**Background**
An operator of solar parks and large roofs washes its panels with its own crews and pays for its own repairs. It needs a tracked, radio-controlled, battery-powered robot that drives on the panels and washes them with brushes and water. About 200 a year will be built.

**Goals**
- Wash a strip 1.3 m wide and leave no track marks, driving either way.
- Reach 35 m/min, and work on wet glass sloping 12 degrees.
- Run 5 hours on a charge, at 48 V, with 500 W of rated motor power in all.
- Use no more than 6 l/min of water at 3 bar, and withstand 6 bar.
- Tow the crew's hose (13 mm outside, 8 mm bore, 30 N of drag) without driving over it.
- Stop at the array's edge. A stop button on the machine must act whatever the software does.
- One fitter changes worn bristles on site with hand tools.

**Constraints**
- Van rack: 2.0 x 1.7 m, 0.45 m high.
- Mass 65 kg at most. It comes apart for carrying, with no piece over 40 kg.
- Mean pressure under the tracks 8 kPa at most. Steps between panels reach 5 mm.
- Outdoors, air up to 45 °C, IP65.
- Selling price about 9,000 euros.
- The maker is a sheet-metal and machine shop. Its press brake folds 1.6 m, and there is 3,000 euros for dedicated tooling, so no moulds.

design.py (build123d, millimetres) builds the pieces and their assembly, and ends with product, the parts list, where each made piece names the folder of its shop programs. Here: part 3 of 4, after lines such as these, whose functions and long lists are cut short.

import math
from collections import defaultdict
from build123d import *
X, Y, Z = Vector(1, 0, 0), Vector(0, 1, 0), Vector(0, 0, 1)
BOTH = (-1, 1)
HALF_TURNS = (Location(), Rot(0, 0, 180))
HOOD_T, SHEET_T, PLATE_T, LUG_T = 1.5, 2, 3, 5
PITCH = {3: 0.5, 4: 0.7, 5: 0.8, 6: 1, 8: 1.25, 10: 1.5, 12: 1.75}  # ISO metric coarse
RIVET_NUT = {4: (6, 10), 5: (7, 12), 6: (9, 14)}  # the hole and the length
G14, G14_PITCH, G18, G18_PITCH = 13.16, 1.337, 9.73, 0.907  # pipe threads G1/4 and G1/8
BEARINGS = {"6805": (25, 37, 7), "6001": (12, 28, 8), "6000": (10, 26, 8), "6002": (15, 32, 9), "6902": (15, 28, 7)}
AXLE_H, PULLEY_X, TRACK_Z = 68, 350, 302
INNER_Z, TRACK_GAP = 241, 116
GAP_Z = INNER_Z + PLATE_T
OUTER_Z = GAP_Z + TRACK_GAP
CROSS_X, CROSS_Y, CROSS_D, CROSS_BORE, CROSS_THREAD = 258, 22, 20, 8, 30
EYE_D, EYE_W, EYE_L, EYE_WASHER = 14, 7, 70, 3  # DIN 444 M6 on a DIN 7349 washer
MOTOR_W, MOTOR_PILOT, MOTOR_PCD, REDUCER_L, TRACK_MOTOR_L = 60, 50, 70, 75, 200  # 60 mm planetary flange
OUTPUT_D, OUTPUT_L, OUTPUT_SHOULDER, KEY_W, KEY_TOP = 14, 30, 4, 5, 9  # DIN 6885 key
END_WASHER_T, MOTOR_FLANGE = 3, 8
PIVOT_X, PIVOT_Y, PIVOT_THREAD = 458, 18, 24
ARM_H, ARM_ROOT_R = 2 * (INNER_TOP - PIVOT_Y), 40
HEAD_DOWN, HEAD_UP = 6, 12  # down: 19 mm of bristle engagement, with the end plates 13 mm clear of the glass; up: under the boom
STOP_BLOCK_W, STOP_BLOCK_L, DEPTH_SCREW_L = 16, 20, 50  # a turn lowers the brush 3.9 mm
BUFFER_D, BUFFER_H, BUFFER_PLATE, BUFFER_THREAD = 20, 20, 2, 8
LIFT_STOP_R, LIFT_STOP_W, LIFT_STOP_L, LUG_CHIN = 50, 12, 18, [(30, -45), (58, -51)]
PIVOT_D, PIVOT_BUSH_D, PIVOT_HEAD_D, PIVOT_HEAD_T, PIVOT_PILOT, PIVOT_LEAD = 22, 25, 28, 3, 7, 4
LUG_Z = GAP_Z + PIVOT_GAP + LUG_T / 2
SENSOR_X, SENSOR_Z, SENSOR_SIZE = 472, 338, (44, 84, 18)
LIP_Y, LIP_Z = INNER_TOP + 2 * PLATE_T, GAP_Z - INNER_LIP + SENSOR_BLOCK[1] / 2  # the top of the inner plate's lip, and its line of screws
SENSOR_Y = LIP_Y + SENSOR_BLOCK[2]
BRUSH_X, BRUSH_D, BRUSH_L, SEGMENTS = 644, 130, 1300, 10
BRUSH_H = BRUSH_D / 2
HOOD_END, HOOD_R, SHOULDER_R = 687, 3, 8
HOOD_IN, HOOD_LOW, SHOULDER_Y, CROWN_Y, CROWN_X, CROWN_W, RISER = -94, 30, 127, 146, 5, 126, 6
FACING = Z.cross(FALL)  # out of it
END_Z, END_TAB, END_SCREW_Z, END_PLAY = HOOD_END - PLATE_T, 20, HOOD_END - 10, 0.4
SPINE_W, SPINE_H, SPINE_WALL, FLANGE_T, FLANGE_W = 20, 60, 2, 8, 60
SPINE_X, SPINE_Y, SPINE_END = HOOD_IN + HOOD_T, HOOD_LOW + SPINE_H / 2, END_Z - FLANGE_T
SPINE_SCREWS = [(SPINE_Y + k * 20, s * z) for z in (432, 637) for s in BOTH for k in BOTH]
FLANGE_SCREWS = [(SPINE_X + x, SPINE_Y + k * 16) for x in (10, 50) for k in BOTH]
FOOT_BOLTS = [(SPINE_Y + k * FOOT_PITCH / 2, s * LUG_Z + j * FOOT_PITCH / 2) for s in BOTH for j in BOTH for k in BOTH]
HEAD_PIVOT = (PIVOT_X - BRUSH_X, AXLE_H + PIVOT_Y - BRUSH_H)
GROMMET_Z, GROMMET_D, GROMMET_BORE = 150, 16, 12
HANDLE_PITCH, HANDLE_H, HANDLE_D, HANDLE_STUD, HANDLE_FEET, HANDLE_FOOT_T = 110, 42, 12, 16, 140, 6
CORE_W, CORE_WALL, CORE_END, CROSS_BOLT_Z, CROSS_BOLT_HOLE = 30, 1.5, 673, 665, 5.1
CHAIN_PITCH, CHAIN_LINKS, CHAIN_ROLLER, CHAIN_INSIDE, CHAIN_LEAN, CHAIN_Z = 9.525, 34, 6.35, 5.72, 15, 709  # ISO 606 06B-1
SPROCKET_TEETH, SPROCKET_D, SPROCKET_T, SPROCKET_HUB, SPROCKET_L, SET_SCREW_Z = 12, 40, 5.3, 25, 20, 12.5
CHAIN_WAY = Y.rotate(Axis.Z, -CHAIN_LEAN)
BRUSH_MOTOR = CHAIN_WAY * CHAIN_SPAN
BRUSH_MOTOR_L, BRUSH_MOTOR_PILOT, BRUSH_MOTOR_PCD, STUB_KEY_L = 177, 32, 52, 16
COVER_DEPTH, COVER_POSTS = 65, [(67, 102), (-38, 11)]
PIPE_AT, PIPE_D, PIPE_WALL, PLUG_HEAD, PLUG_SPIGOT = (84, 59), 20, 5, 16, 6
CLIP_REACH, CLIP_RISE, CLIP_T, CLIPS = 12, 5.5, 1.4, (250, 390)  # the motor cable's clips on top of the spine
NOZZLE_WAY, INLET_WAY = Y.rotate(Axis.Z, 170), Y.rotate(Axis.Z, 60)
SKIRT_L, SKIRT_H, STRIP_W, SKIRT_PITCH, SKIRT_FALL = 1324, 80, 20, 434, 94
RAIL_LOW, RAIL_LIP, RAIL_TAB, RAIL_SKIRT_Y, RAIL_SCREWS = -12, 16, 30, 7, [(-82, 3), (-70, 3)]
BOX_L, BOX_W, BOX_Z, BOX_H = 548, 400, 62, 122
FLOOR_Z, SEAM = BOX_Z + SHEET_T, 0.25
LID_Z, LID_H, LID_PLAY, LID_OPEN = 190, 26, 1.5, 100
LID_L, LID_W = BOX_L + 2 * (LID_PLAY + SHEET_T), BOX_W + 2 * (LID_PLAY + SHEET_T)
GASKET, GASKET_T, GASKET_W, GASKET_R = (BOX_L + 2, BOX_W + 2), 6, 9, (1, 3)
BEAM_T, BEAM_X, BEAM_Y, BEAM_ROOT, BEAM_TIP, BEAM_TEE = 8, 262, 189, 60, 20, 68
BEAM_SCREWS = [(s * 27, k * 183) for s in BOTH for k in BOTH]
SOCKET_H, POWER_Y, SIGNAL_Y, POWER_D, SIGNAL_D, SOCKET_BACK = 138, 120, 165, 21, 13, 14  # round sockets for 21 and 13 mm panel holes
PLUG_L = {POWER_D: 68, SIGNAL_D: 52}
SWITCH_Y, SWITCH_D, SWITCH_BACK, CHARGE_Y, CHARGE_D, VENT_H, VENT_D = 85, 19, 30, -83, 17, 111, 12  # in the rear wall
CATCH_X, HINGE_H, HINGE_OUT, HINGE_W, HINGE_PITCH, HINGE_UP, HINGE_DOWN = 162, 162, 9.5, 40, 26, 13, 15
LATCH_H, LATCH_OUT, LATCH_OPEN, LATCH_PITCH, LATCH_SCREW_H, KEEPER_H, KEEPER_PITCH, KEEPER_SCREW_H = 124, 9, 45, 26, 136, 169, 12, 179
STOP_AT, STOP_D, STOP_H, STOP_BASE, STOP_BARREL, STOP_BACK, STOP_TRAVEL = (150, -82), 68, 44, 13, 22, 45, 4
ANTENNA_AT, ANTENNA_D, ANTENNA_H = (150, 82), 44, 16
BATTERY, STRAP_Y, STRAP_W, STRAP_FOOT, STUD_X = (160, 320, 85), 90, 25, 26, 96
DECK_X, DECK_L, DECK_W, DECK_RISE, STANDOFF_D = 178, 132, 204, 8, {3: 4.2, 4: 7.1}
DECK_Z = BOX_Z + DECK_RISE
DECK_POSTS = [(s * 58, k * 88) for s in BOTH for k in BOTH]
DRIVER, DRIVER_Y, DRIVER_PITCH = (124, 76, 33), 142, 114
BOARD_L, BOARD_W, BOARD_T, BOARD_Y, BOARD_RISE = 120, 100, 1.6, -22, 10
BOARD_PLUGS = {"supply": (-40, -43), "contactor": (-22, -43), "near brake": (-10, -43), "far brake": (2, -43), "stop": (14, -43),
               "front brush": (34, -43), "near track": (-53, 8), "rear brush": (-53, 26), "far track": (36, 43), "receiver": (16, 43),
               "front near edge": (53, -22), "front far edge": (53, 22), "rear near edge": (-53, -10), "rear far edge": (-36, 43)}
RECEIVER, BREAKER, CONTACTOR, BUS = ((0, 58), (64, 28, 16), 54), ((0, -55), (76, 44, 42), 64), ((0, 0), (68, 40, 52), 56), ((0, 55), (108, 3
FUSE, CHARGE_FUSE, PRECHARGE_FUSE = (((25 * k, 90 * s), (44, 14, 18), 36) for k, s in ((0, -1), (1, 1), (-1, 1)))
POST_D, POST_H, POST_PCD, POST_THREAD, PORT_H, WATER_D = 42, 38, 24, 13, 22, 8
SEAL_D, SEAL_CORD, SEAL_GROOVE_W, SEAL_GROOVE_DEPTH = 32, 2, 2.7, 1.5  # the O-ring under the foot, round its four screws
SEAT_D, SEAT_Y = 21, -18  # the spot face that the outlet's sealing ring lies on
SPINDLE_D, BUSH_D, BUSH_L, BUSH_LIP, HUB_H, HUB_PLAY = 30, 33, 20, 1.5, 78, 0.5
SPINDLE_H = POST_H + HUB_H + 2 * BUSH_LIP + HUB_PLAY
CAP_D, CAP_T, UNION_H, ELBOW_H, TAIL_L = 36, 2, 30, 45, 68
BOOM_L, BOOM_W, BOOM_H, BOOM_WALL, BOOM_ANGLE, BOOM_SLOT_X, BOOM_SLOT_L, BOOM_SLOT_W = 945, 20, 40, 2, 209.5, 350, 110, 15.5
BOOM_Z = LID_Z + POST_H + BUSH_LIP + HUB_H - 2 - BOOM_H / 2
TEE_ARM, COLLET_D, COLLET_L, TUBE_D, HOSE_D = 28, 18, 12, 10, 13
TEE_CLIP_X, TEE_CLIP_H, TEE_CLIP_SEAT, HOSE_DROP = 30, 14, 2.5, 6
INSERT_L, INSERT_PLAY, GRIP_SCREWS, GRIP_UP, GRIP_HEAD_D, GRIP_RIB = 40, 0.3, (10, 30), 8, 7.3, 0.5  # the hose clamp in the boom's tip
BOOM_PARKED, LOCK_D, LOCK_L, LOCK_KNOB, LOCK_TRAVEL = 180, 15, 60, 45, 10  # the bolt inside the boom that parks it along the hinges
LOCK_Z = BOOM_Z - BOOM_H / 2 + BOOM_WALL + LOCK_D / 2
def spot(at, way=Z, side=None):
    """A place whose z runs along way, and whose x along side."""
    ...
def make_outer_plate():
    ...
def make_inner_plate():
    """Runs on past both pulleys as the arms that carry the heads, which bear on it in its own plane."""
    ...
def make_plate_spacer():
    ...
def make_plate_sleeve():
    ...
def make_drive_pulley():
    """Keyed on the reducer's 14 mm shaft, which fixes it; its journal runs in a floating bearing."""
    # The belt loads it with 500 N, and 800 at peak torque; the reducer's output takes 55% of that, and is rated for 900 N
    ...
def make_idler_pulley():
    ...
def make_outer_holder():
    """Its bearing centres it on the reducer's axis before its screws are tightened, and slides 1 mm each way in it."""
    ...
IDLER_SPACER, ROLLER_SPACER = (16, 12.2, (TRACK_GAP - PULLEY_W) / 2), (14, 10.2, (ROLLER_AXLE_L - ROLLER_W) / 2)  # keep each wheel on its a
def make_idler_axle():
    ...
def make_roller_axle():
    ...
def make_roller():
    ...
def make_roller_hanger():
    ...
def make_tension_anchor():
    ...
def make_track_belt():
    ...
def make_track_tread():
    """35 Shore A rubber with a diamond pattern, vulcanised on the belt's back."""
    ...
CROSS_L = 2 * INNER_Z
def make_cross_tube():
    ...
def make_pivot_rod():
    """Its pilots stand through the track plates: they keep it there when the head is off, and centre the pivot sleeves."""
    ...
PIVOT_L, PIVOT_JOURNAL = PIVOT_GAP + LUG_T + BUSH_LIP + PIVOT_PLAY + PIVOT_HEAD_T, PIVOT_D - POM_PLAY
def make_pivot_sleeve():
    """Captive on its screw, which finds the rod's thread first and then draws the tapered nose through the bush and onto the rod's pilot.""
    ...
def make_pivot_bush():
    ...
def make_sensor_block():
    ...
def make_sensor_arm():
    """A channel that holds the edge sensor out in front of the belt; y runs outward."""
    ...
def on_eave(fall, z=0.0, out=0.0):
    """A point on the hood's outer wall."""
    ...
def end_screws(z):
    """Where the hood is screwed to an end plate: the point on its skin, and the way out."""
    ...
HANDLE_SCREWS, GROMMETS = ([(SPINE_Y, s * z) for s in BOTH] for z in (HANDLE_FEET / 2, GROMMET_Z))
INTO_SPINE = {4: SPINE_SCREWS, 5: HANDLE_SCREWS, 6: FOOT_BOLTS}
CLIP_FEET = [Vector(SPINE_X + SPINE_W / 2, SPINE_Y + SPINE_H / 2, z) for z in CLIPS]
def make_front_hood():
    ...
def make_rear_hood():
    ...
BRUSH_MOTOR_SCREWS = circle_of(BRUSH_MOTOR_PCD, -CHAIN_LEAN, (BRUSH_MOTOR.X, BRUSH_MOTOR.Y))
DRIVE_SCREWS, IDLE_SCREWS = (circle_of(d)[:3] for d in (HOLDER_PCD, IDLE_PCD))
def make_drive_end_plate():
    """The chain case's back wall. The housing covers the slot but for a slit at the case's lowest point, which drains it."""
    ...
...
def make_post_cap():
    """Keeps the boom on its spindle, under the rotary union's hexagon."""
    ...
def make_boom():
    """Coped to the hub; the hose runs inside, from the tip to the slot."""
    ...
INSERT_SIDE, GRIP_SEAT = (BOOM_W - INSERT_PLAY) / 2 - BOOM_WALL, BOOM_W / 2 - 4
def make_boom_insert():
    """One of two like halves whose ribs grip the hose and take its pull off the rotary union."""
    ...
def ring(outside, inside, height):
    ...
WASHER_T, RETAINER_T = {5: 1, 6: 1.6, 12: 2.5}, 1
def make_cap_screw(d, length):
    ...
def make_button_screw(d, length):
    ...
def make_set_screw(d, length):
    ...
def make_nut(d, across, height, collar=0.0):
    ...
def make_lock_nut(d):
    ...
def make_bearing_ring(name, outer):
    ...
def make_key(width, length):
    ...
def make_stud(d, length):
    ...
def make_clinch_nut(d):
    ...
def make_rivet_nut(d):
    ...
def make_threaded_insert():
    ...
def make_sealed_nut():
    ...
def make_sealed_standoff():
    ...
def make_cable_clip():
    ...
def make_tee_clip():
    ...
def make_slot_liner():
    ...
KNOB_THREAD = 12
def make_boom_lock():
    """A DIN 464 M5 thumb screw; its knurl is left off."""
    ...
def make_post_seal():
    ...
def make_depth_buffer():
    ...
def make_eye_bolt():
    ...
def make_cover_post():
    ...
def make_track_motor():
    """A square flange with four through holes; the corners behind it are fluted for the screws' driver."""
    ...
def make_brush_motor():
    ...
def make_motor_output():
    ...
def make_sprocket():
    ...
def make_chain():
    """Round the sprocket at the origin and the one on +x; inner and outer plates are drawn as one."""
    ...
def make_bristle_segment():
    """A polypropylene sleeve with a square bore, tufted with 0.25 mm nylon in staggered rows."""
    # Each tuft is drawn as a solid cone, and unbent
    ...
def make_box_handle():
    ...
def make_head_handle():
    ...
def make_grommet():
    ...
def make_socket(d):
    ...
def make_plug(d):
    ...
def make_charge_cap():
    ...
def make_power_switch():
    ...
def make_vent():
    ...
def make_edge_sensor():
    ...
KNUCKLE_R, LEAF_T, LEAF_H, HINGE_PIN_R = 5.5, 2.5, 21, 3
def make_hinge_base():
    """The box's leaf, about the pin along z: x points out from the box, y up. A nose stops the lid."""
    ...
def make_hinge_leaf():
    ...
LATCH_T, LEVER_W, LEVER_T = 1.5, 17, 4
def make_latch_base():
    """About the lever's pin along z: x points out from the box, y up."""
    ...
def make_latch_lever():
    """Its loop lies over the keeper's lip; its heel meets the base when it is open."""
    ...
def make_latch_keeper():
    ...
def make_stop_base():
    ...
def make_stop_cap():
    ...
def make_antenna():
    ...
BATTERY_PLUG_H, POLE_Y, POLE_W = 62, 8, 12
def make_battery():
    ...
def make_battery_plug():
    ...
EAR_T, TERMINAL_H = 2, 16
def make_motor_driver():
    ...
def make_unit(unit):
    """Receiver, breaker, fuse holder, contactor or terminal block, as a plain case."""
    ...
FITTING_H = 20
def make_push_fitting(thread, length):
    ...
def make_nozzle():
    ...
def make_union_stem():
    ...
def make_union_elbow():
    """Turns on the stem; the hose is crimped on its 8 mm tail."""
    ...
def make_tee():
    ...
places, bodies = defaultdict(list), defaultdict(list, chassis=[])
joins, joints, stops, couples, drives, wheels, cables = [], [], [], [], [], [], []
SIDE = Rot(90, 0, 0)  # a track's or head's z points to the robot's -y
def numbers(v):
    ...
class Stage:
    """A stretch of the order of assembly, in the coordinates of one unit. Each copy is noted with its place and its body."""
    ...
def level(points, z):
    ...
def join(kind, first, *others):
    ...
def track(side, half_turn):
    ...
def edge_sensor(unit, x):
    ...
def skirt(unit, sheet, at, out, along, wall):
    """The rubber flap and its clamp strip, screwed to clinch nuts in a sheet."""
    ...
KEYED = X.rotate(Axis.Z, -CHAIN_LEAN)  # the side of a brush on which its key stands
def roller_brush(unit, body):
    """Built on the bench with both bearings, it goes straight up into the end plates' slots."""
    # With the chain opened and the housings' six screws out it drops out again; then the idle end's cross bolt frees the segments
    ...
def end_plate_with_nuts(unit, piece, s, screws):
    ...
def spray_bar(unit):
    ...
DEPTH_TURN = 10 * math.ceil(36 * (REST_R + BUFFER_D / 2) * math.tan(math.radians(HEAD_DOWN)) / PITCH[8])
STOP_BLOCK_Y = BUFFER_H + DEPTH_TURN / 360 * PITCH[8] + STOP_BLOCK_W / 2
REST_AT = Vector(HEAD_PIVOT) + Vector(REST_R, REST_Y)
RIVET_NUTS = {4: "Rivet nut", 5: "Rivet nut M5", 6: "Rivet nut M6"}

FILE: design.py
def bracket(unit, s, arm):
    group, out = unit.group(f"bracket {s}"), Z * s
    inside, outside = (out * (LUG_Z + k * LUG_T / 2) for k in BOTH)
    lug = group.put("Bracket lug", Pos(*HEAD_PIVOT, s * LUG_Z - LUG_T / 2))
    foot = group.put("Bracket foot", spot((HOOD_IN, SPINE_Y, s * LUG_Z), -X, Z), X)
    stop = group.put("Stop block", spot(REST_AT + Y * STOP_BLOCK_Y + inside, -out, X))
    lift = group.put("Lift stop", Pos(HEAD_PIVOT) * Rot(0, 0, -HEAD_UP) * spot(Vector(LIFT_STOP_R, -(ARM_H + LIFT_STOP_W) / 2) + inside, -out, X))
    join("weld", lug, foot, stop, lift)
    join("press", lug, group.put("Pivot bush", spot(Vector(HEAD_PIVOT) + outside, -out), out))
    unit.fit(group, -X)
    unit.washered("Cap screw M6x20", [(HOOD_IN - LUG_T, y, z) for y, z in FOOT_BOLTS if s * z > 0], -X)

    # Locked by its nut, the screw keeps the brush's depth when the head is taken off. High-strength thread-locker holds the buffer on it.
    # The buffer bears 250 N at rest, and 1.45 kN when the head falls from right up, which makes 150 MPa in the arm
    name, line = f"{unit.body} {'right' if s > 0 else 'left'} screw", REST_AT + inside - out * DEPTH_SCREW_Z
    unit.put("Set screw M8x50", spot(line + Y * (BUFFER_H - BUFFER_THREAD + DEPTH_SCREW_L), Y), travel=DEPTH_SCREW_L, body=name)
    buffer = unit.put("Depth buffer", spot(line, Y), -Y, BUFFER_THREAD + 4, name)
    nut = unit.put("Nut M8", spot(line + Y * (STOP_BLOCK_Y + STOP_BLOCK_W / 2), Y, X), travel=20, body=name)
    joints.append({"name": name, "type": "screw", "on": unit.body, "moves": name, "at": unit.point(line), "axis": unit.way(Y), "pitch": PITCH[8],
                   "range": [0, DEPTH_TURN], "holds_by": [nut, stop]})
    stops.extend([{"joint": name, "at": DEPTH_TURN, "between": [buffer, stop]},
                  {"joint": unit.body, "at": -HEAD_DOWN, "between": [buffer, arm]}, {"joint": unit.body, "at": HEAD_UP, "between": [lift, arm]}])
    return name

def head(end, half_turn, arms):
    body, brush, output = f"{end} head", f"{end} brush", f"{end} brush motor"
    unit = Stage(body, half_turn * Pos(BRUSH_X, 0, BRUSH_H) * SIDE, body)
    spine = unit.put("Spine", Pos(SPINE_X + SPINE_W / 2, SPINE_Y))
    join("weld", spine, *(unit.put("Spine flange", Pos(SPINE_X, SPINE_Y, z), out) for z, out in ((SPINE_END, Z), (-END_Z, -Z))))
    for size, screws in INTO_SPINE.items():
        unit.pressed(spine, RIVET_NUTS[size], [(SPINE_X, y, z) for y, z in screws], X, behind=True)
    unit.pressed(spine, RIVET_NUTS[4], CLIP_FEET, -Y, behind=True)
    unit.row("Cable clip", CLIP_FEET, Y, side=Z)
    unit.row("Button screw M4x10", [p + Y * CLIP_T for p in CLIP_FEET], Y)
    unit.fit(end_plate_with_nuts(unit, "Idle end plate", -1, IDLE_SCREWS), -Z)
    unit.washered("Cap screw M6x12", level(FLANGE_SCREWS, -HOOD_END), -Z)
    if end == "front":
        shell = unit.group("hood")
        skin = shell.put("Front hood", Location())
        skirt(shell, skin, on_eave(SKIRT_FALL), FACING, -Z, HOOD_T)
        unit.fit(shell, Y, 200)
    else:
        skin = unit.put("Rear hood", Location(), Y, 150)
    unit.row("Button screw M4x12", [(HOOD_IN, y, z) for y, z in SPINE_SCREWS], -X)
    unit.depth_screws = [bracket(unit, s, arm) for s, arm in zip(BOTH, arms)]
    unit.put("Head handle", spot((HOOD_IN, SPINE_Y, 0), -X, Z))
    unit.row("Cap screw M5x20", [(HOOD_IN - HANDLE_FOOT_T, y, z) for y, z in HANDLE_SCREWS], -X)
    unit.row("Grommet", [(HOOD_IN, y, z) for y, z in GROMMETS], -X, 30)
    if end == "rear":
        rail = unit.group("skirt rail")
        sheet = rail.put("Skirt rail", spot((SPINE_X, 0, 0), X, -Z))
        for s in BOTH:
            rail.pressed(sheet, "Clinch nut M4", level(RAIL_SCREWS, s * (END_Z - SHEET_T)), Z * -s)
        skirt(rail, sheet, Vector(SPINE_X, RAIL_SKIRT_Y), -X, Z, SHEET_T)
        unit.fit(rail, -Y, 50)
    spray_bar(unit)

    plate = end_plate_with_nuts(unit, "Drive end plate", 1, DRIVE_SCREWS + COVER_POSTS)
    motor = plate.pair("Brush motor", "Brush motor output", spot(BRUSH_MOTOR + Z * END_Z, Z, KEYED), output, -Z, turned=HALF_TURNS[1])
    plate.washered("Cap screw M5x12", level(BRUSH_MOTOR_SCREWS, HOOD_END), Z)
    unit.fit(plate, Z, BRUSH_MOTOR_L + 10)
    join("glue", skin, plate.sheet)  # bedded in sealant, which also fills the tabs' reliefs and keeps the spray out of the chain case
    unit.washered("Cap screw M6x12", level(FLANGE_SCREWS, HOOD_END), Z)
    for s in BOTH:
        for at, out in end_screws(s * END_SCREW_Z):
            unit.row("Button screw M4x8", [at], out)
        unit.row("Button screw M5x10", level([PIPE_AT], s * HOOD_END), Z * s)
        if end == "rear":
            unit.row("Cap screw M4x10", level(RAIL_SCREWS, s * HOOD_END), Z * s)
    roller_brush(unit, brush)

    unit.put("Key 5x16", spot(KEYED * (KEY_TOP - KEY_W) + Z * (CORE_END + STUB_KEY_Z), KEYED, Z), travel=10, body=brush)
    sprockets = []
    for place, mover in ((spot((0, 0, CHAIN_Z), Z, KEYED), brush), (spot(BRUSH_MOTOR + Z * (CHAIN_Z + SPROCKET_T), -Z, -KEYED), output)):
        sprockets.append(unit.put("Sprocket", place, Z, body=mover))
        unit.put("Set screw M4x4", place * spot((KEY_TOP + 4, 0, SET_SCREW_Z), X), travel=10, body=mover)
    chain = unit.copy("Chain", spot((0, 0, CHAIN_Z + SPROCKET_T / 2), Z, CHAIN_WAY))
    unit.steps.append({"put": [chain], "in_place": "wound"})
    unit.row("Cover post", level(COVER_POSTS, HOOD_END), Z)
    cover = unit.group("chain cover")
    face = cover.put("Cover face", Pos(0, 0, HOOD_END + COVER_DEPTH))
    join("weld", face, *(cover.put(piece, Pos(0, 0, HOOD_END), -Z) for piece in ("Cover band", "Cover floor")))
    unit.fit(cover, Z, COVER_DEPTH + 10)
    unit.row("Button screw M5x10", level(COVER_POSTS, HOOD_END + COVER_DEPTH + HOOD_T), Z)

    unit.hinge(brush, body, (0, 0, 0), Y)
    unit.hinge(output, body, BRUSH_MOTOR + Z * CHAIN_Z, Y)
    couples.append({"follows": output, "drive": brush, "between": sprockets[::-1], "belt": chain})
    drives.append({"joint": brush, "by": motor, "rated": 3.4, "peak": 8, "speed": 1500})  # 0.32 N m x 12 x 0.9; 3,000 rpm
    return unit


def hang_head(robot, end, half_turn, arms):
    """The head is pushed on until its buffers lie on the arms, and stands on them and its brush while two screws go in from outside."""
    unit = head(end, half_turn, arms)
    at, (x, y) = robot.within(unit.frame), HEAD_PIVOT
    at.fit(unit, X, 110)
    for s in BOTH:
        pivot = at.group(f"{end} pivot {s}", place=spot((x, y, s * GAP_Z), Z * s))
        pivot.put("Pivot sleeve", Location())
        screw = pivot.put("Cap screw M10x35", Pos(0, 0, PIVOT_L))  # 20 N m
        join("press", screw, pivot.put("Retaining washer", Pos(0, 0, PIVOT_PILOT - RETAINER_T), -Z))
        at.fit(pivot, Z * s)
    at.hinge(unit.body, "chassis", (x, y, 0), at.way(Z), range=[-HEAD_DOWN, HEAD_UP], holds_by="load", after=dict.fromkeys(unit.depth_screws, DEPTH_TURN))
    return unit


def electronics(robot, half_turn, piece, units):
    plate = robot.group(piece.lower(), place=half_turn * Pos(DECK_X, 0, DECK_Z))
    sheet = plate.put(piece, Location())
    plate.pressed(sheet, "Clinch nut M4", [p for _, unit in units for p in level(ears_of(unit), 0)], -Z)
    if piece == "Control deck":
        plate.pressed(sheet, "Standoff M3x10", level(BOARD_POSTS, 0), Z, behind=True)
        plate.put("Controller board", Pos(0, BOARD_Y, BOARD_RISE))
        plate.row("Button screw M3x8", level(BOARD_POSTS, BOARD_RISE + BOARD_T), Z)
    for name, unit in units:
        plate.put(name, Pos(*unit[0], SHEET_T))
        plate.row("Button screw M4x8", level(ears_of(unit), SHEET_T + EAR_T), Z)
    robot.fit(plate, Z, BOX_H + 10)
    robot.row("Button screw M4x6", [plate.point(p) for p in level(DECK_POSTS, SHEET_T)], Z)


def control_box(robot):
    box = robot.put("Box", Pos(0, 0, BOX_Z))
    join("weld", box, *robot.row("Cross tube", [(s * CROSS_X, INNER_Z, AXLE_H + CROSS_Y) for s in BOTH], -Y, CROSS_L))
    for piece, points in (("Stud M5x12", STUDS), ("Stud M4x10", DRIVER_STUDS), ("Sealed standoff", FLOOR_POSTS)):
        robot.pressed(box, piece, level(points, BOX_Z), Z, behind=True)
    robot.pressed(box, "Sealed nut", [(x, SHEET_T - BOX_W / 2, HINGE_H - HINGE_DOWN) for x in pairs(HINGE_PITCH)], Y)
    robot.pressed(box, "Sealed nut", [(x, BOX_W / 2 - SHEET_T, LATCH_SCREW_H) for x in pairs(LATCH_PITCH)], -Y)
    for s in BOTH:
        wall, out = s * BOX_L / 2, X * s
        robot.put("Box handle", spot((wall, 0, SOCKET_H), out, Y))
        join("glue", box, robot.put("Handle backing", spot((wall - s * SHEET_T, 0, SOCKET_H), -out, Y)))  # bedded in sealant, which closes the studs' holes
        robot.row("Lock nut M5", [(wall - s * (SHEET_T + LUG_T), k * HANDLE_PITCH / 2, SOCKET_H) for k in BOTH], -out)
        for kind, y in (("Power", POWER_Y), ("Signal", SIGNAL_Y)):
            robot.row(f"{kind} socket", [(wall, k * y, SOCKET_H) for k in BOTH], out, 20, Y)
            robot.row(f"{kind} socket nut", [(wall - s * SHEET_T, k * y, SOCKET_H) for k in BOTH], -out, 20, Y)
    for (piece, (y, z, _)), nut in zip(REAR_WALL.items(), ("Power switch nut", "Charge socket nut", "Thin nut M12x1.5")):
        robot.row(piece, [(-BOX_L / 2, y, z)], -X, SWITCH_BACK + 5, Y)
        robot.row(nut, [(SHEET_T - BOX_L / 2, y, z)], X, SWITCH_BACK + 5, Y)
    robot.row("Charge cap", [(-BOX_L / 2, CHARGE_Y, SOCKET_H)], -X)
    for x, y in DRIVER_PLACES:  # on thermal paste, so that their heat leaves through the shaded floor
        robot.put("Motor driver", Pos(x, y, FLOOR_Z) * HALF_TURNS[y > 0], travel=BOX_H + 10)
    robot.row("Lock nut M4", level(DRIVER_STUDS, FLOOR_Z + EAR_T), Z, side=Y)
    electronics(robot, HALF_TURNS[0], "Control deck", [("Receiver", RECEIVER)])
    electronics(robot, HALF_TURNS[1], "Power deck", [("Breaker", BREAKER), ("Contactor", CONTACTOR), ("Terminal block", BUS), ("Fuse holder", FUSE),
                                                     ("Fuse holder", PRECHARGE_FUSE), ("Charge fuse holder", CHARGE_FUSE)])
    battery = robot.put("Battery", Pos(0, 0, FLOOR_Z), travel=BOX_H + 10)
    robot.row("Battery strap", [(0, s * STRAP_Y, FLOOR_Z) for s in BOTH], Z, BOX_H + 10, X)
    robot.row("Washer M5", level(STUDS, FLOOR_Z + SHEET_T), Z)
    robot.row("Lock nut M5", level(STUDS, FLOOR_Z + SHEET_T + 1), Z)
    # The plugs are held by their contacts' springs and pull out by hand
    join("press", battery, *(robot.put("Battery plug", Pos(-BATTERY[0] / 2, s * POLE_Y, FLOOR_Z + BATTERY_PLUG_H), -X, 15) for s in BOTH))


BOOM_FRAME = Location((0, 0, 0), (0, 0, BOOM_ANGLE))
UNION_Z = LID_Z + SPINDLE_H + CAP_T


def lid_and_boom(robot):
    unit = Stage("lid", body="lid")
    lid = unit.put("Lid", Pos(0, 0, LID_UNDER))
    unit.pressed(lid, "Stud M4x10", [(x, SHEET_T - LID_W / 2, HINGE_H + HINGE_UP) for x in pairs(HINGE_PITCH)], -Y, behind=True)
    unit.pressed(lid, "Stud M3x8", [(x, LID_W / 2 - SHEET_T, KEEPER_SCREW_H) for x in pairs(KEEPER_PITCH)], Y, behind=True)
    join("glue", lid, unit.put("Lid beam", Pos(0, 0, LID_UNDER - BEAM_T), -Z))  # bedded in sealant; its four screws go in while that is wet
    unit.row("Button screw M4x10", level(BEAM_SCREWS, LID_Z), Z)
    join("glue", lid, unit.put("Lid gasket", Pos(0, 0, LID_UNDER - GASKET_T), -Z))
    post = unit.group("post", place=Pos(0, 0, LID_Z))
    post.put("Post", Location())
    post.put("Post seal", Pos(0, 0, SEAL_GROOVE_DEPTH / 2), -Z)
    unit.fit(post, Z)
    unit.row("Cap screw M5x20", level(POST_SCREWS, LID_UNDER - BEAM_T), -Z)
    unit.row("Post fitting", [(0, SEAT_Y, LID_Z + PORT_H)], -Y)
    button = unit.pair("Stop button", "Stop button cap", Pos(*STOP_AT, LID_Z), "stop button", travel=STOP_BACK + 5)
    unit.row("Stop button nut", level([STOP_AT], LID_UNDER), -Z, STOP_BACK + 5)
    unit.put("Antenna", Pos(*ANTENNA_AT, LID_Z))
    unit.row("Thin nut M12", level([ANTENNA_AT], LID_UNDER), -Z, 20)
    keepers = [unit.put("Latch keeper", spot((s * CATCH_X, LID_W / 2, KEEPER_H), X, Y), Y) for s in BOTH]
    unit.row("Lock nut M3", [(x, LID_W / 2 + LATCH_T, KEEPER_SCREW_H) for x in pairs(KEEPER_PITCH)], Y, side=X)

    boom = unit.group("boom", "boom", BOOM_FRAME)
    hub = boom.put("Boom hub", Pos(0, 0, HUB_LOW))
    tube = boom.put("Boom", Pos(0, 0, BOOM_Z), X)
    join("weld", hub, tube)
    join("glue", tube, boom.put("Slot liner", Pos(BOOM_SLOT_X, 0, BOOM_Z + BOOM_H / 2)))
    boom.put("Boom lock pin", spot((BUSH_D / 2, 0, LOCK_Z), X, Z), travel=BOOM_L, body="boom lock")
    knob = boom.put("Boom lock", spot((KNOB_X, 0, BOOM_Z - BOOM_H / 2), -Z), travel=KNOB_THREAD + 3, body="boom lock")
    clamp = boom.group("hose clamp", place=spot((BOOM_L, 0, BOOM_Z), X, Z))
    clamp.pressed(clamp.put("Boom insert", spot(-Z * INSERT_L, -Z, X)), "Insert M4x6", [(GRIP_UP, -GRIP_SEAT, -z) for z in GRIP_SCREWS], -Y)
    clamp.put("Boom insert", Location(), Y)
    boom.fit(clamp, X, INSERT_L + 5)
    boom.row("Cap screw M4x12", [(BOOM_L - z, -GRIP_SEAT, BOOM_Z + GRIP_UP) for z in GRIP_SCREWS], -Y)  # their heads stand in the wall and keep the clamp in
    join("press", hub, boom.put("Boom bush", Pos(0, 0, HUB_LOW), -Z), boom.put("Boom bush", spot((0, 0, HUB_LOW + HUB_H), -Z), Z))
    unit.fit(boom, Z, HUB_H + 15)
    unit.put("Post cap", Pos(0, 0, UNION_Z - CAP_T))
    unit.pair("Rotary union", "Rotary union elbow", Pos(0, 0, UNION_Z), "boom", turned=BOOM_FRAME)

    robot.fit(unit, Z, 60)
    for s in BOTH:
        hinge = robot.pair("Hinge base", "Hinge leaf", spot((s * CATCH_X, -BOX_W / 2 - HINGE_OUT, HINGE_H), -X, -Y), "lid", -Y)
    robot.row("Button screw M4x10", [(x, -BOX_W / 2 - LEAF_T, HINGE_H - HINGE_DOWN) for x in pairs(HINGE_PITCH)], -Y)
    robot.within(body="lid").row("Lock nut M4", [(x, -LID_W / 2 - LEAF_T, HINGE_H + HINGE_UP) for x in pairs(HINGE_PITCH)], -Y, side=X)
    for k, (s, keeper) in enumerate(zip(BOTH, keepers), 1):
        at = (s * CATCH_X, BOX_W / 2 + LATCH_OUT, LATCH_H)
        latch = robot.pair("Latch base", "Latch lever", spot(at, X, Y), f"latch {k}", Y)
        robot.hinge(f"latch {k}", "chassis", at, -X, range=[0, LATCH_OPEN], holds_by=latch)
        stops.extend([{"joint": f"latch {k}", "at": LATCH_OPEN, "between": latch}, {"joint": f"latch {k}", "at": 0, "between": [latch[1], keeper]}])
    robot.row("Button screw M4x10", [(x, BOX_W / 2 + LATCH_T, LATCH_SCREW_H) for x in pairs(LATCH_PITCH)], Y)

    # Lid and parked boom weigh 7.4 N m on the hinges, whose friction holds 10
    robot.hinge("lid", "chassis", (0, -BOX_W / 2 - HINGE_OUT, HINGE_H), X, range=[0, LID_OPEN], holds_by=hinge,
                after={"latch 1": LATCH_OPEN, "latch 2": LATCH_OPEN, "boom": BOOM_PARKED - BOOM_ANGLE, "boom lock": LOCK_TRAVEL})
    robot.hinge("boom", "lid", (0, 0, BOOM_Z), Z, holds_by="load")  # the hose's pull turns it
    joints.append({"name": "boom lock", "type": "slide", "on": "boom", "moves": "boom lock", "at": boom.point((KNOB_X, 0, LOCK_Z)), "axis": boom.way(-X),
                   "range": [0, LOCK_TRAVEL], "holds_by": [knob, tube], "after": {"boom": BOOM_PARKED - BOOM_ANGLE}})
    stops.extend({"joint": "boom lock", "at": at, "between": [knob, tube]} for at in (0, LOCK_TRAVEL))
    joints.append({"name": "stop button", "type": "slide", "on": "lid", "moves": "stop button", "at": [*STOP_AT, LID_Z + STOP_BASE], "axis": [0, 0, -1],
                   "range": [0, STOP_TRAVEL], "holds_by": button})
    stops.extend([{"joint": "lid", "at": LID_OPEN, "between": hinge}, *({"joint": "stop button", "at": at, "between": button} for at in (0, STOP_TRAVEL))])


TEE_FOOT = Vector(TEE_CLIP_X, -LIP_Z, AXLE_H + LIP_Y)
TEE = TEE_FOOT + Z * TEE_CLIP_H - X * (TEE_ARM - COLLET_L / 2)
TEE_UP = Z.rotate(Axis.X, 20)  # the tee is set leaning out, where its tube clears the open lid


def whole_robot():
    """Screws without a lock nut go in with medium thread-locker, and all stainless screws in aluminium with barrier paste."""
    robot = Stage("robot")
    control_box(robot)
    lid_and_boom(robot)
    sides, arms = [], []
    for side, half_turn in zip(("near", "far"), HALF_TURNS):
        unit = track(side, half_turn)
        at = robot.within(unit.frame)
        at.fit(unit, Z, 220)
        at.washered("Cap screw M12x150", [(s * CROSS_X, CROSS_Y, OUTER_Z + PLATE_T) for s in BOTH], Z)  # 30 N m
        if side == "near":
            at.row("Pivot rod", [(s * PIVOT_X, PIVOT_Y, INNER_Z) for s in BOTH], -Z)
        sides.append(at)
        arms.append(unit.arm)
    heads = [hang_head(robot, end, half_turn, arms[::s]) for end, half_turn, s in zip(("front", "rear"), HALF_TURNS, BOTH)]
    for s in BOTH:
        for at in sides:
            edge_sensor(at, s * SENSOR_X)
        for kind, y in (("Power", POWER_Y), ("Signal", SIGNAL_Y)):
            robot.slip([robot.copy(f"{kind} plug", spot((s * BOX_L / 2, k * y, SOCKET_H), X * s, Y)) for k in BOTH], X * s * 15, Z * 100)
    clip = robot.put("Tee clip", Pos(TEE_FOOT))  # keeps the tubes off the running belt
    robot.row("Button screw M4x8", [TEE_FOOT + Z * TEE_CLIP_SEAT], Z, 30)
    join("clamp", clip, robot.put("Tube tee", spot(TEE, TEE_UP, X), -X, 15))
    return robot, heads


ROBOT, HEADS = whole_robot()


# Supply rails and what they feed, all:
#   48 V, 25 Ah battery (54.6 V full) - two keyed 45 A plugs - 30 A breaker - 50 A contactor - terminal block; 4 mm2 wires.
#   48 V drive rail, 10.5 A rated, 26 A peak: terminal block - four 48 V 15 A drivers on 2.5 mm2 pairs. Each driver feeds its motor's three
#     phases and reads its Hall sensors through a hybrid socket and one cable: two 150 W track motors, two 100 W brush motors.
#   48 V control rail, 0.5 A: breaker - 2 A fuse - power switch in the rear wall - controller board, and back to the terminal block.
#     The breaker stays on but for service: with the power switch off the contactor is open, and nothing draws current.
#   Charging, 54.6 V 5 A: capped socket in the rear wall - 7.5 A fuse - breaker, and back from the terminal block.
#   12 V, 2 A, from the board's converter: through the stop button to the contactor's coil (0.3 A), both power-off brakes (0.5 A each) and
#     the precharge relay, each with its own low-side switch, and to the drivers' enable inputs. The button, or a lost radio link, drops
#     the contactor and applies the brakes; the button also takes the enable away, whatever the contactor and the program do.
#   Precharge, 1.2 A: control rail - relay - 47 ohm - 2 A fuse - drive rail, for 0.5 s before the contactor closes. The fuse stands beside
#     the terminal block, on a 4 mm2 link, and guards the thin wire, its plug and its track against the drive rail. The board reads that
#     rail on the same wire, and won't start if it finds it live with the contactor off.
#   5 V, 0.2 A, from the board's regulator: microcontroller, radio receiver and the four edge sensors, these through 4-pole sockets.
#   Each driver takes enable, speed and direction from the board, and returns its tacho pulse, on a five-core lead.
#   Telemetry: the receiver's four-core lead also takes the pack's voltage and a fault code from the board, and the remote shows both.
#     It sounds at 45 V, with a fifth of the charge left; at 44 V the brushes stop, and the last 15% drive the robot off the array.

def cable(d, finish, *stations):
    """Stations are (body, point, direction); without a direction the cable runs on between its neighbours."""
    points = [Vector(s[1]) for s in stations]
    ways = [Vector(s[2]) if len(s) > 2 else (points[k + 1] - points[k]).normalized() + (points[k] - points[k - 1]).normalized() for k, s in enumerate(stations)]
    cables.append({"d": d, "finish": finish, "through": [[s[0], numbers(p), numbers(w.normalized())] for s, p, w in zip(stations, points, ways)]})


def on(body, *stations, frame=Location()):
    """Stations of one body, each a point or (point, direction), in a unit's coordinates."""
    unit = Stage(body, frame)
    return [(body, unit.point(s)) if isinstance(s, Vector) or len(s) == 3 else (body, unit.point(s[0]), unit.way(s[1])) for s in stations]


def terminal(s, unit, x, y=0):
    """A terminal on top of a unit on the front (1) or rear (-1) deck."""
    return Vector(s * (DECK_X + unit[0][0]) + x, s * unit[0][1] + y, DECK_Z + SHEET_T + unit[1][2])


def driver(s, k, x):
    """A terminal of the driver at the front or rear (s), on the far or near side (k); x counts toward the sockets."""
    return Vector(s * (DECK_X + x), k * (DRIVER_Y - DRIVER[1] / 2 + 7), FLOOR_Z + TERMINAL_H)


def header(name):
    return Vector(DECK_X + BOARD_PLUGS[name][0], BOARD_Y + BOARD_PLUGS[name][1], DECK_Z + BOARD_RISE + BOARD_T)


def arch(d, finish, a, b, top):
    middle = (a + b) / 2
    cable(d, finish, *on("chassis", (a, Z), ((middle.X, middle.Y, top), (b.X - a.X, b.Y - a.Y, 0)), (b, -Z)))


def past_battery(d, finish, front, rear, y, z, end=-Z):
    """From the front deck to the rear one, in the lane between the battery and a side wall."""
    lane = BATTERY[0] / 2
    cable(d, finish, *on("chassis", (front, Z), (front.X - 5, (front.Y + y) / 2, z + 4), ((lane, y, z), -X), ((-lane, y, z), -X),
                         *([(rear.X + 5, (rear.Y + y) / 2, z + 8)] if end.Z else []), (rear, end)))


def socket(s, y):
    return Vector(s * (BOX_L / 2 - SOCKET_BACK), y, SOCKET_H)


BLACK, RED, GREY = "black rubber", "red plastic", "grey plastic"
PLUG_END = Vector(-BATTERY[0] / 2 - 20, 0, FLOOR_Z + BATTERY_PLUG_H)
cable(4.5, RED, *on("chassis", (PLUG_END + Y * POLE_Y, -X), (-135, 30, 142), (terminal(-1, BREAKER, 18), -Z)))
cable(4.5, BLACK, *on("chassis", (PLUG_END - Y * POLE_Y, -X), (-128, -35, 126), (terminal(-1, BUS, 38, -8), -Z)))
arch(4.5, RED, terminal(-1, BREAKER, -18), terminal(-1, CONTACTOR, -14), 148)
arch(4.5, RED, terminal(-1, CONTACTOR, 14, -6), terminal(-1, BUS, 18, -2), 146)
arch(6, GREY, terminal(-1, BUS, -14), driver(-1, -1, 14), 120)
arch(6, GREY, terminal(-1, BUS, -38), driver(-1, 1, 14), 172)
past_battery(6, GREY, driver(1, -1, -38), terminal(-1, BUS, 2, -8), -171, 118)
past_battery(6, GREY, driver(1, 1, -38), terminal(-1, BUS, 30, 8), 171, 158)
SWITCH_END = Vector(SWITCH_BACK - BOX_L / 2, SWITCH_Y, SOCKET_H)
arch(3, RED, terminal(-1, BREAKER, -10, 12), terminal(-1, FUSE, 8), 132)
cable(3, RED, *on("chassis", (terminal(-1, FUSE, -8), Z), (SWITCH_END - Y * 4, -X)))
cable(3, RED, *on("chassis", (header("supply") - X * 4, Z), (130, 60, 150), ((80, 182, 146), -X), ((-80, 182, 146), -X), (-165, 115, 148), (SWITCH_END + Y * 4, -X)))
past_battery(3, BLACK, header("supply"), terminal(-1, BUS, -26, -8), -182, 128)
arch(4.5, RED, terminal(-1, BUS, 10, 10), terminal(-1, PRECHARGE_FUSE, -8), 116)
past_battery(3, RED, header("supply") + X * 4, terminal(-1, PRECHARGE_FUSE, 8), -182, 164)
arch(3, RED, terminal(-1, BREAKER, -10, -12), terminal(-1, CHARGE_FUSE, 5), 166)
cable(3, RED, *on("chassis", (terminal(-1, CHARGE_FUSE, -8), Z), (socket(-1, CHARGE_Y - 4), -X)))
cable(3, BLACK, *on("chassis", (terminal(-1, BUS, -34, -10), Z), (socket(-1, CHARGE_Y + 4), -X)))
past_battery(3, GREY, header("contactor"), terminal(-1, CONTACTOR, 0, -14), -182, 152)
past_battery(3, GREY, header("near brake"), socket(-1, -POWER_Y) - Y * 5, -182, 140, -X)
past_battery(4, GREY, header("near track"), driver(-1, -1, -38), -171, 130)
past_battery(4, GREY, header("rear brush"), driver(-1, 1, -38), 171, 118)
past_battery(4, BLACK, header("rear near edge"), socket(-1, -SIGNAL_Y), -171, 146, -X)
past_battery(4, BLACK, header("rear far edge"), socket(-1, SIGNAL_Y), 171, 134, -X)
arch(4, GREY, header("front brush"), driver(1, -1, -10), 116)
arch(4, GREY, header("far track"), driver(1, 1, -10), 124)
arch(4, GREY, header("receiver"), terminal(1, RECEIVER, 14), 104)
cable(3, GREY, *on("chassis", (header("far brake"), Z), (195, 20, 135), (socket(1, POWER_Y) + Y * 5, X)))
for k, side in zip(BOTH, ("near", "far")):
    cable(4, BLACK, *on("chassis", (header(f"front {side} edge"), Z), (228, k * 85, 158), (230, k * 145, 152), (socket(1, k * SIGNAL_Y), X)))
    for s in BOTH:
        cable(8, BLACK, *on("chassis", (driver(s, k, 38), Z), (socket(s, k * POWER_Y), X * s)))
        cable(4, BLACK, *on("chassis", ((s * (BOX_L / 2 + PLUG_L[SIGNAL_D]), k * SIGNAL_Y, SOCKET_H), X * s), (s * 385, k * 185, 150), (s * 418, k * 250, 146),
                            ((s * (SENSOR_X - SENSOR_SIZE[0] / 2), k * (SENSOR_Z - 28), AXLE_H + SENSOR_Y - 9), X * s)))
cable(4, BLACK, *on("lid", ((*STOP_AT, LID_Z - STOP_BACK), -Z), (128, -105, 128), (125, -160, 160)), *on("chassis", (175, -178, 150), (195, -120, 140), (header("stop"), -Z)))
cable(3, BLACK, *on("lid", ((*ANTENNA_AT, LID_Z - SOCKET_BACK), -Z), (125, 50, 166), (110, -60, 176), (112, -160, 172)),
      *on("chassis", (140, -184, 160), (168, -140, 164), (165, -20, 150), (terminal(1, RECEIVER, -14), -Z)))

PLUG_X = BOX_L / 2 + PLUG_L[POWER_D]
WATER_WAYS = [[(170, -230, 132), (290, -210, 152), (385, -95, 158), (450, 70, 140)],
              [(-150, -228, 170), (-295, -200, 205), (-420, -160, 170)]]
for unit, half_turn, water, branch in zip(HEADS, HALF_TURNS, WATER_WAYS, (X, -X)):
    cable(8, BLACK, *on("chassis", ((PLUG_X, POWER_Y, SOCKET_H), X), (402, 85, 118), (408, 15, 90), ((378, -12, 74), -X),
                        ((PULLEY_X, INNER_Z - TRACK_MOTOR_L, AXLE_H), Y), frame=half_turn))
    through = [((HOOD_IN - 6, SPINE_Y, 0), X), ((SPINE_X + SPINE_W + 4, SPINE_Y, 0), X)]
    cable(8, BLACK, *on("chassis", ((PLUG_X, -POWER_Y, SOCKET_H), X), (420, -95, 152), (475, -135, 138), frame=half_turn),
          *on(unit.body, *((Vector(p) + Z * GROMMET_Z, w) for p, w in through), (-44, 80, 180),
              *((foot + Vector(CLIP_REACH, CLIP_RISE, dz), Z) for foot in CLIP_FEET for dz in (-8, 8)), (BRUSH_MOTOR + Z * (END_Z - BRUSH_MOTOR_L), Z), frame=unit.frame))
    cable(TUBE_D, BLACK, *on("chassis", (TEE + branch * TEE_ARM, branch), *water),
          *on(unit.body, *((Vector(p) - Z * GROMMET_Z, w) for p, w in through), ((8, 88, -GROMMET_Z), X),
              (Vector(PIPE_AT) + INLET_WAY * (PIPE_D / 2 + FITTING_H) - Z * GROMMET_Z, -INLET_WAY), frame=unit.frame))
cable(TUBE_D, BLACK, *on("lid", ((0, SEAT_Y - FITTING_H, LID_Z + PORT_H), -Y), (4, -130, 230)),
      *on("chassis", ((TEE.X, -226, 215), (0, -1, -0.8)), (TEE + TEE_UP * TEE_ARM, -TEE_UP)))
cable(HOSE_D, "orange rubber", *on("boom", ((TAIL_L, 0, UNION_Z + ELBOW_H), X), (200, 0, 342), ((BOOM_SLOT_X, 0, BOOM_Z + BOOM_H / 2), (1, 0, -0.3)),
                                   ((BOOM_SLOT_X + 130, 0, BOOM_Z - 2), X), *(((BOOM_L + x, 0, BOOM_Z - HOSE_DROP), X) for x in (-INSERT_L - 4, 4)),
                                   (BOOM_L + 130, 0, 228), (BOOM_L + 290, 0, 100), ((BOOM_L + 520, 0, HOSE_D / 2), X), frame=BOOM_FRAME))


def copies(piece, shape):
    return [place * shape for place in places[piece]]


if __name__ == "__main__":
    assembly = Compound(children=[
        *copies("Box", make_box()),  # Box
        *copies("Cross tube", make_cross_tube()),  # Cross tube
        *copies("Sealed standoff", make_sealed_standoff()),  # Sealed standoff
        *copies("Sealed nut", make_sealed_nut()),  # Sealed nut
        *copies("Box handle", make_box_handle()),  # Box handle
        *copies("Handle backing", make_handle_backing()),  # Handle backing
        *copies("Power socket", make_socket(POWER_D)),  # Power socket
        *copies("Power socket nut", make_nut(POWER_D, 27, 4)),  # Power socket nut
        *copies("Signal socket", make_socket(SIGNAL_D)),  # Signal socket
        *copies("Signal socket nut", make_nut(SIGNAL_D, 19, 4)),  # Signal socket nut
        *copies("Power switch", make_power_switch()),  # Power switch
        *copies("Power switch nut", make_nut(SWITCH_D, 22, 3)),  # Power switch nut
        *copies("Charge socket", make_socket(CHARGE_D)),  # Charge socket
        *copies("Charge socket nut", make_nut(CHARGE_D, 22, 4)),  # Charge socket nut
        *copies("Charge cap", make_charge_cap()),  # Charge cap
        *copies("Vent", make_vent()),  # Vent
        *copies("Control deck", make_control_deck()),  # Control deck
        *copies("Controller board", make_controller_board()),  # Controller board
        *copies("Receiver", make_unit(RECEIVER)),  # Receiver
        *copies("Motor driver", make_motor_driver()),  # Motor driver
        *copies("Power deck", make_power_deck()),  # Power deck
        *copies("Breaker", make_unit(BREAKER)),  # Breaker
        *copies("Contactor", make_unit(CONTACTOR)),  # Contactor
        *copies("Terminal block", make_unit(BUS)),  # Terminal block
        *copies("Fuse holder", make_unit(FUSE)),  # Fuse holder
        *copies("Charge fuse holder", make_unit(CHARGE_FUSE)),  # Charge fuse holder
        *copies("Battery", make_battery()),  # Battery
        *copies("Battery strap", make_battery_strap()),  # Battery strap
        *copies("Battery plug", make_battery_plug()),  # Battery plug
        *copies("Lid", make_lid()),  # Lid
        *copies("Lid beam", make_lid_beam()),  # Lid beam
        *copies("Lid gasket", make_lid_gasket()),  # Lid gasket
        *copies("Post", make_post()),  # Post
        *copies("Post seal", make_post_seal()),  # Post seal
        *copies("Post fitting", make_push_fitting(G14, 8)),  # Post fitting
        *copies("Stop button", make_stop_base()),  # Stop button
        *copies("Stop button cap", make_stop_cap()),  # Stop button cap
        *copies("Stop button nut", make_nut(STOP_BARREL, 28, 6)),  # Stop button nut
        *copies("Antenna", make_antenna()),  # Antenna
        *copies("Latch keeper", make_latch_keeper()),  # Latch keeper
        *copies("Boom hub", make_boom_hub()),  # Boom hub
        *copies("Boom", make_boom()),  # Boom
        *copies("Slot liner", make_slot_liner()),  # Slot liner
        *copies("Boom insert", make_boom_insert()),  # Boom insert
        *copies("Boom bush", make_boom_bush()),  # Boom bush
        *copies("Boom lock", make_boom_lock()),  # Boom lock
        *copies("Boom lock pin", make_boom_lock_pin()),  # Boom lock pin

        *copies("Post cap", make_post_cap()),  # Post cap
        *copies("Rotary union", make_union_stem()),  # Rotary union
        *copies("Rotary union elbow", make_union_elbow()),  # Rotary union elbow
        *copies("Hinge base", make_hinge_base()),  # Hinge base
        *copies("Hinge leaf", make_hinge_leaf()),  # Hinge leaf
        *copies("Latch base", make_latch_base()),  # Latch base
        *copies("Latch lever", make_latch_lever()),  # Latch lever
        *copies("Inner plate", make_inner_plate()),  # Inner plate
        *copies("Tension anchor", make_tension_anchor()),  # Tension anchor
        *copies("Bearing 6805 outer ring", make_bearing_ring("6805", True)),  # Bearing 6805 outer ring
        *copies("Bearing 6805 inner ring", make_bearing_ring("6805", False)),  # Bearing 6805 inner ring
        *copies("Track motor", make_track_motor()),  # Track motor
        *copies("Track motor output", make_motor_output()),  # Track motor output
        *copies("Drive pulley", make_drive_pulley()),  # Drive pulley
        *copies("Plate spacer", make_plate_spacer()),  # Plate spacer
        *copies("Plate sleeve", make_plate_sleeve()),  # Plate sleeve
        *copies("Roller", make_roller()),  # Roller
        *copies("Bearing 6000 outer ring", make_bearing_ring("6000", True)),  # Bearing 6000 outer ring
        *copies("Bearing 6000 inner ring", make_bearing_ring("6000", False)),  # Bearing 6000 inner ring
        *copies("Roller axle", make_roller_axle()),  # Roller axle
        *copies("Roller spacer", ring(*ROLLER_SPACER)),  # Roller spacer
        *copies("Roller hanger", make_roller_hanger()),  # Roller hanger
        *copies("Idler pulley", make_idler_pulley()),  # Idler pulley
        *copies("Bearing 6001 outer ring", make_bearing_ring("6001", True)),  # Bearing 6001 outer ring
        *copies("Bearing 6001 inner ring", make_bearing_ring("6001", False)),  # Bearing 6001 inner ring
        *copies("Idler axle", make_idler_axle()),  # Idler axle
        *copies("Idler spacer", ring(*IDLER_SPACER)),  # Idler spacer
        *copies("Eye bolt", make_eye_bolt()),  # Eye bolt
        *copies("Track belt", make_track_belt()),  # Track belt
        *copies("Track tread", make_track_tread()),  # Track tread
        *copies("Outer plate", make_outer_plate()),  # Outer plate
        *copies("Outer holder", make_outer_holder()),  # Outer holder
        *copies("Spine", make_spine()),  # Spine
        *copies("Spine flange", make_spine_flange()),  # Spine flange
        *copies("Rivet nut", make_rivet_nut(4)),  # Rivet nut
        *copies("Rivet nut M5", make_rivet_nut(5)),  # Rivet nut M5
        *copies("Rivet nut M6", make_rivet_nut(6)),  # Rivet nut M6
        *copies("Idle end plate", make_idle_end_plate()),  # Idle end plate
        *copies("Front hood", make_front_hood()),  # Front hood
        *copies("Cable clip", make_cable_clip()),  # Cable clip
        *copies("Bracket lug", make_bracket_lug()),  # Bracket lug
        *copies("Bracket foot", make_bracket_foot()),  # Bracket foot
        *copies("Stop block", make_stop_block()),  # Stop block
        *copies("Lift stop", make_lift_stop()),  # Lift stop
        *copies("Depth buffer", make_depth_buffer()),  # Depth buffer
        *copies("Pivot bush", make_pivot_bush()),  # Pivot bush
        *copies("Pivot sleeve", make_pivot_sleeve()),  # Pivot sleeve
        *copies("Retaining washer", ring(15, 10, RETAINER_T)),  # Retaining washer
        *copies("Head handle", make_head_handle()),  # Head handle
        *copies("Grommet", make_grommet()),  # Grommet
        *copies("Skirt", make_skirt()),  # Skirt
        *copies("Skirt strip", make_skirt_strip()),  # Skirt strip
        *copies("Spray pipe", make_spray_pipe()),  # Spray pipe
        *copies("Pipe plug", make_pipe_plug()),  # Pipe plug
        *copies("Nozzle", make_nozzle()),  # Nozzle
        *copies("Pipe fitting", make_push_fitting(G18, 5)),  # Pipe fitting
        *copies("Drive end plate", make_drive_end_plate()),  # Drive end plate
        *copies("Brush motor", make_brush_motor()),  # Brush motor
        *copies("Brush motor output", make_motor_output()),  # Brush motor output
        *copies("Brush core", make_brush_core()),  # Brush core
        *copies("Bristle segment", make_bristle_segment()),  # Bristle segment
        *copies("Brush collar", make_brush_collar()),  # Brush collar
        *copies("Brush washer", make_brush_washer()),  # Brush washer
        *copies("Brush housing", make_brush_housing()),  # Brush housing
        *copies("Idle housing", make_idle_housing()),  # Idle housing
        *copies("Bearing 6002 outer ring", make_bearing_ring("6002", True)),  # Bearing 6002 outer ring
        *copies("Bearing 6002 inner ring", make_bearing_ring("6002", False)),  # Bearing 6002 inner ring
        *copies("Bearing 6902 outer ring", make_bearing_ring("6902", True)),  # Bearing 6902 outer ring
        *copies("Bearing 6902 inner ring", make_bearing_ring("6902", False)),  # Bearing 6902 inner ring
        *copies("Idle stub", make_idle_stub()),  # Idle stub
        *copies("Drive stub", make_drive_stub()),  # Drive stub
        *copies("Key 5x16", make_key(KEY_W, STUB_KEY_L)),  # Key 5x16
        *copies("Sprocket", make_sprocket()),  # Sprocket
        *copies("Chain", make_chain()),  # Chain
        *copies("Cover post", make_cover_post()),  # Cover post
        *copies("Cover face", make_cover_face()),  # Cover face
        *copies("Cover band", make_cover_band()),  # Cover band
        *copies("Cover floor", make_cover_floor()),  # Cover floor
        *copies("Pivot rod", make_pivot_rod()),  # Pivot rod
        *copies("Rear hood", make_rear_hood()),  # Rear hood
        *copies("Skirt rail", make_skirt_rail()),  # Skirt rail
        *copies("Sensor arm", make_sensor_arm()),  # Sensor arm
        *copies("Edge sensor", make_edge_sensor()),  # Edge sensor
        *copies("Sensor block", make_sensor_block()),  # Sensor block
        *copies("Power plug", make_plug(POWER_D)),  # Power plug
        *copies("Signal plug", make_plug(SIGNAL_D)),  # Signal plug
        *copies("Tee clip", make_tee_clip()),  # Tee clip
        *copies("Tube tee", make_tee()),  # Tube tee
        *copies("Button screw M3x8", make_button_screw(3, 8)),  # Button screw M3x8
        *copies("Button screw M4x10", make_button_screw(4, 10)),  # Button screw M4x10
        *copies("Button screw M4x12", make_button_screw(4, 12)),  # Button screw M4x12
        *copies("Button screw M4x6", make_button_screw(4, 6)),  # Button screw M4x6
        *copies("Button screw M4x8", make_button_screw(4, 8)),  # Button screw M4x8
        *copies("Button screw M5x10", make_button_screw(5, 10)),  # Button screw M5x10
        *copies("Button screw M5x16", make_button_screw(5, 16)),  # Button screw M5x16
        *copies("Button screw M6x12", make_button_screw(6, 12)),  # Button screw M6x12
        *copies("Cap screw M10x35", make_cap_screw(10, 35)),  # Cap screw M10x35
        *copies("Cap screw M12x150", make_cap_screw(12, 150)),  # Cap screw M12x150
        *copies("Cap screw M4x10", make_cap_screw(4, 10)),  # Cap screw M4x10
        *copies("Cap screw M4x12", make_cap_screw(4, 12)),  # Cap screw M4x12
        *copies("Cap screw M4x35", make_cap_screw(4, 35)),  # Cap screw M4x35
        *copies("Cap screw M5x100", make_cap_screw(5, 100)),  # Cap screw M5x100
        *copies("Cap screw M5x12", make_cap_screw(5, 12)),  # Cap screw M5x12
        *copies("Cap screw M5x16", make_cap_screw(5, 16)),  # Cap screw M5x16
        *copies("Cap screw M5x20", make_cap_screw(5, 20)),  # Cap screw M5x20
        *copies("Cap screw M5x25", make_cap_screw(5, 25)),  # Cap screw M5x25
        *copies("Cap screw M5x40", make_cap_screw(5, 40)),  # Cap screw M5x40
        *copies("Cap screw M5x8", make_cap_screw(5, 8)),  # Cap screw M5x8
        *copies("Cap screw M6x12", make_cap_screw(6, 12)),  # Cap screw M6x12
        *copies("Cap screw M6x16", make_cap_screw(6, 16)),  # Cap screw M6x16
        *copies("Cap screw M6x20", make_cap_screw(6, 20)),  # Cap screw M6x20
        *copies("Cap screw M6x25", make_cap_screw(6, 25)),  # Cap screw M6x25
        *copies("Clinch nut M4", make_clinch_nut(4)),  # Clinch nut M4
        *copies("Clinch nut M5", make_clinch_nut(5)),  # Clinch nut M5
        *copies("End washer M5", ring(25, 5.5, END_WASHER_T)),  # End washer M5
        *copies("End washer M6", ring(18, 6.4, WASHER_T[6])),  # End washer M6
        *copies("Heavy washer M6", ring(17, 6.4, EYE_WASHER)),  # Heavy washer M6
        *copies("Insert M4x6", make_threaded_insert()),  # Insert M4x6
        *copies("Lock nut M3", make_lock_nut(3)),  # Lock nut M3
        *copies("Lock nut M4", make_lock_nut(4)),  # Lock nut M4
        *copies("Lock nut M5", make_lock_nut(5)),  # Lock nut M5
        *copies("Nut M6", make_nut(6, 10, 5.2)),  # Nut M6
        *copies("Nut M8", make_nut(8, 13, 6.8)),  # Nut M8
        *copies("Set screw M4x4", make_set_screw(4, 4)),  # Set screw M4x4
        *copies("Set screw M8x50", make_set_screw(8, DEPTH_SCREW_L)),  # Set screw M8x50
        *copies("Standoff M3x10", ring(STANDOFF_D[3], 3, BOARD_RISE)),  # Standoff M3x10
        *copies("Stud M3x8", make_stud(3, 8)),  # Stud M3x8
        *copies("Stud M4x10", make_stud(4, 10)),  # Stud M4x10
        *copies("Stud M5x12", make_stud(5, 12)),  # Stud M5x12
        *copies("Thin nut M12", make_nut(12, 18, 6)),  # Thin nut M12
        *copies("Thin nut M12x1.5", make_nut(12, 18, 6)),  # Thin nut M12x1.5
        *copies("Washer M12", ring(24, 13, WASHER_T[12])),  # Washer M12
        *copies("Washer M5", ring(10, 5.3, WASHER_T[5])),  # Washer M5
        *copies("Washer M6", ring(12, 6.4, WASHER_T[6])),  # Washer M6
    ])

    SHEET, BAR, PROFILE, STAINLESS, ACETAL = "aluminium 5052-H32", "aluminium 6061-T6", "aluminium 6063-T6", "stainless steel 303", "acetal (POM)"
    GREY_PAINT, BLACK_PAINT, ANODISED, BLACK_PLASTIC, STEEL = "#45484c paint", "black paint", "#17181a anodised", "black plastic", "stainless steel"

    def made(material, finish, *names):
        return {name: {"folder": name.lower().replace(" ", "_"), "material": material, "finish": finish} for name in names}

    def bought(name, finish, material, grams=None, *threads):
        return {"bought": name, "finish": finish, "material": material, **({"grams": grams} if grams else {}), **({"threads": list(threads)} if threads else {})}

    def thread(male, d, start, end, pitch=None):
        return {"male": male, "d": d, "pitch": pitch or PITCH[d], "from": list(start), "to": list(end)}

    def axial(male, d, z0, z1, pitch=None):
        return thread(male, d, (0, 0, z0), (0, 0, z1), pitch)

    STANDARDS = {"Cap screw": "ISO4762", "Button screw": "ISO7380", "Set screw": "ISO4026", "Lock nut": "ISO10511", "Nut": "ISO4032", "Thin nut": "ISO4035",
                 "Washer": "ISO7089", "Stud": "STUD", "Standoff": "STANDOFF", "Clinch nut": "CLINCH"}
    TRACK_MOTOR = "48 V 150 W 3000 rpm brushless motor with 28:1 planetary gearbox for 900 N radial load, Hall sensors, 12 V power-off brake, IP65"
    BRUSH_GEARMOTOR = "48 V 100 W 3000 rpm brushless motor with 12:1 planetary gearbox, Hall sensors, IP65"
    BELT = "track belt T10-1780 x 80, aramid-corded polyurethane with K13 V-guide and 35 Shore A diamond tread"
    HINGE, LATCH = "stainless friction torque hinge 40 mm, 5 N m, with stop", "stainless over-centre toggle latch 55 mm, 300 N"
    STOP, UNION = "latching emergency stop button 22 mm, 68 mm head, 1 NC 10 A, IP65", "stainless rotary union G1/4, 8 mm hose tail, 10 bar, with thread sealant"
    STEEL_304 = "stainless steel 304"

    product = {
        "name": "Tracked solar panel cleaning robot",
        "yearly": 200,
        "pieces": {
            **made(SHEET, GREY_PAINT, "Front hood", "Rear hood", "Lid", "Outer plate", "Inner plate"),
            **made(SHEET, BLACK_PAINT, "Box", "Drive end plate", "Idle end plate", "Cover band", "Cover floor", "Cover face", "Bracket foot", "Bracket lug",
                   "Roller hanger", "Sensor arm", "Skirt strip", "Skirt rail", "Post cap"),
            **made(SHEET, "aluminium", "Handle backing", "Battery strap", "Control deck", "Power deck", "Brush washer"),
            **made(BAR, BLACK_PAINT, "Cross tube", "Pivot rod", "Spine", "Spine flange", "Stop block", "Lift stop", "Boom", "Boom hub"),
            **made(BAR, ANODISED, "Plate spacer", "Plate sleeve", "Drive pulley", "Idler pulley", "Outer holder", "Brush housing", "Idle housing", "Sensor block", "Post",
                   "Spray pipe", "Pipe plug", "Roller"),
            **made(BAR, "aluminium", "Tension anchor", "Brush core", "Lid beam"),
            **made(STAINLESS, STEEL, "Idler axle", "Roller axle", "Pivot sleeve", "Idle stub", "Drive stub", "Boom lock pin"),
            **made(ACETAL, BLACK_PLASTIC, "Pivot bush", "Boom bush"),
            **made("PA12", BLACK_PLASTIC, "Boom insert"),
            **made("rubber EPDM", BLACK, "Skirt"),
            **made("foam", BLACK, "Lid gasket", "Brush collar"),
            **made("FR4", "green plastic", "Controller board"),
            **{name: bought(f"{STANDARDS[name.rpartition(' ')[0]]} {name.rpartition(' ')[2]}", STEEL, STEEL_304) for name in places if name.rpartition(" ")[0] in STANDARDS},
            **{f"Bearing {name} {part} ring": bought(f"BEARING {name}", STEEL, "stainless steel 420") for name in BEARINGS for part in ("inner", "outer")},  # 2RS, C3 play
            "Key 5x16": bought("parallel key DIN 6885 A 5x5x16", STEEL, STEEL_304),
            "Heavy washer M6": bought("washer DIN 7349 6.4x17x3", STEEL, STEEL_304),
            "End washer M5": bought("shaft end washer 5.5x25x3", STEEL, STEEL_304),
            "End washer M6": bought("washer DIN 9021 6.4x18x1.6", STEEL, STEEL_304),
            "Idler spacer": bought("spacer sleeve 16 x 12.2 x 18", "aluminium", BAR),
            "Roller spacer": bought("spacer sleeve 14 x 10.2 x 13", "aluminium", BAR),
            "Retaining washer": bought("push-on nylon retaining washer for a captive M10 screw, 15 x 1", BLACK_PLASTIC, "PA6"),
            "Depth buffer": bought("buffer 20 x 20, 80 Shore A polyurethane between stainless end plates, M8 female thread, 250 N/mm", BLACK, "TPU", 18,
                                   axial(False, 8, BUFFER_H, BUFFER_H - BUFFER_THREAD)),
            "Post seal": bought(f"ORING {SEAL_D}x{SEAL_CORD}", BLACK, "rubber EPDM"),
            "Insert M4x6": bought("INSERT M4x6", "brass", "brass C360"),
            **{name: bought(f"thin-head rivet nut M{d}x{RIVET_NUT[d][1]}, knurled", STEEL, STEEL_304, None, axial(False, d, 0, RIVET_NUT[d][1]))
               for d, name in RIVET_NUTS.items()},
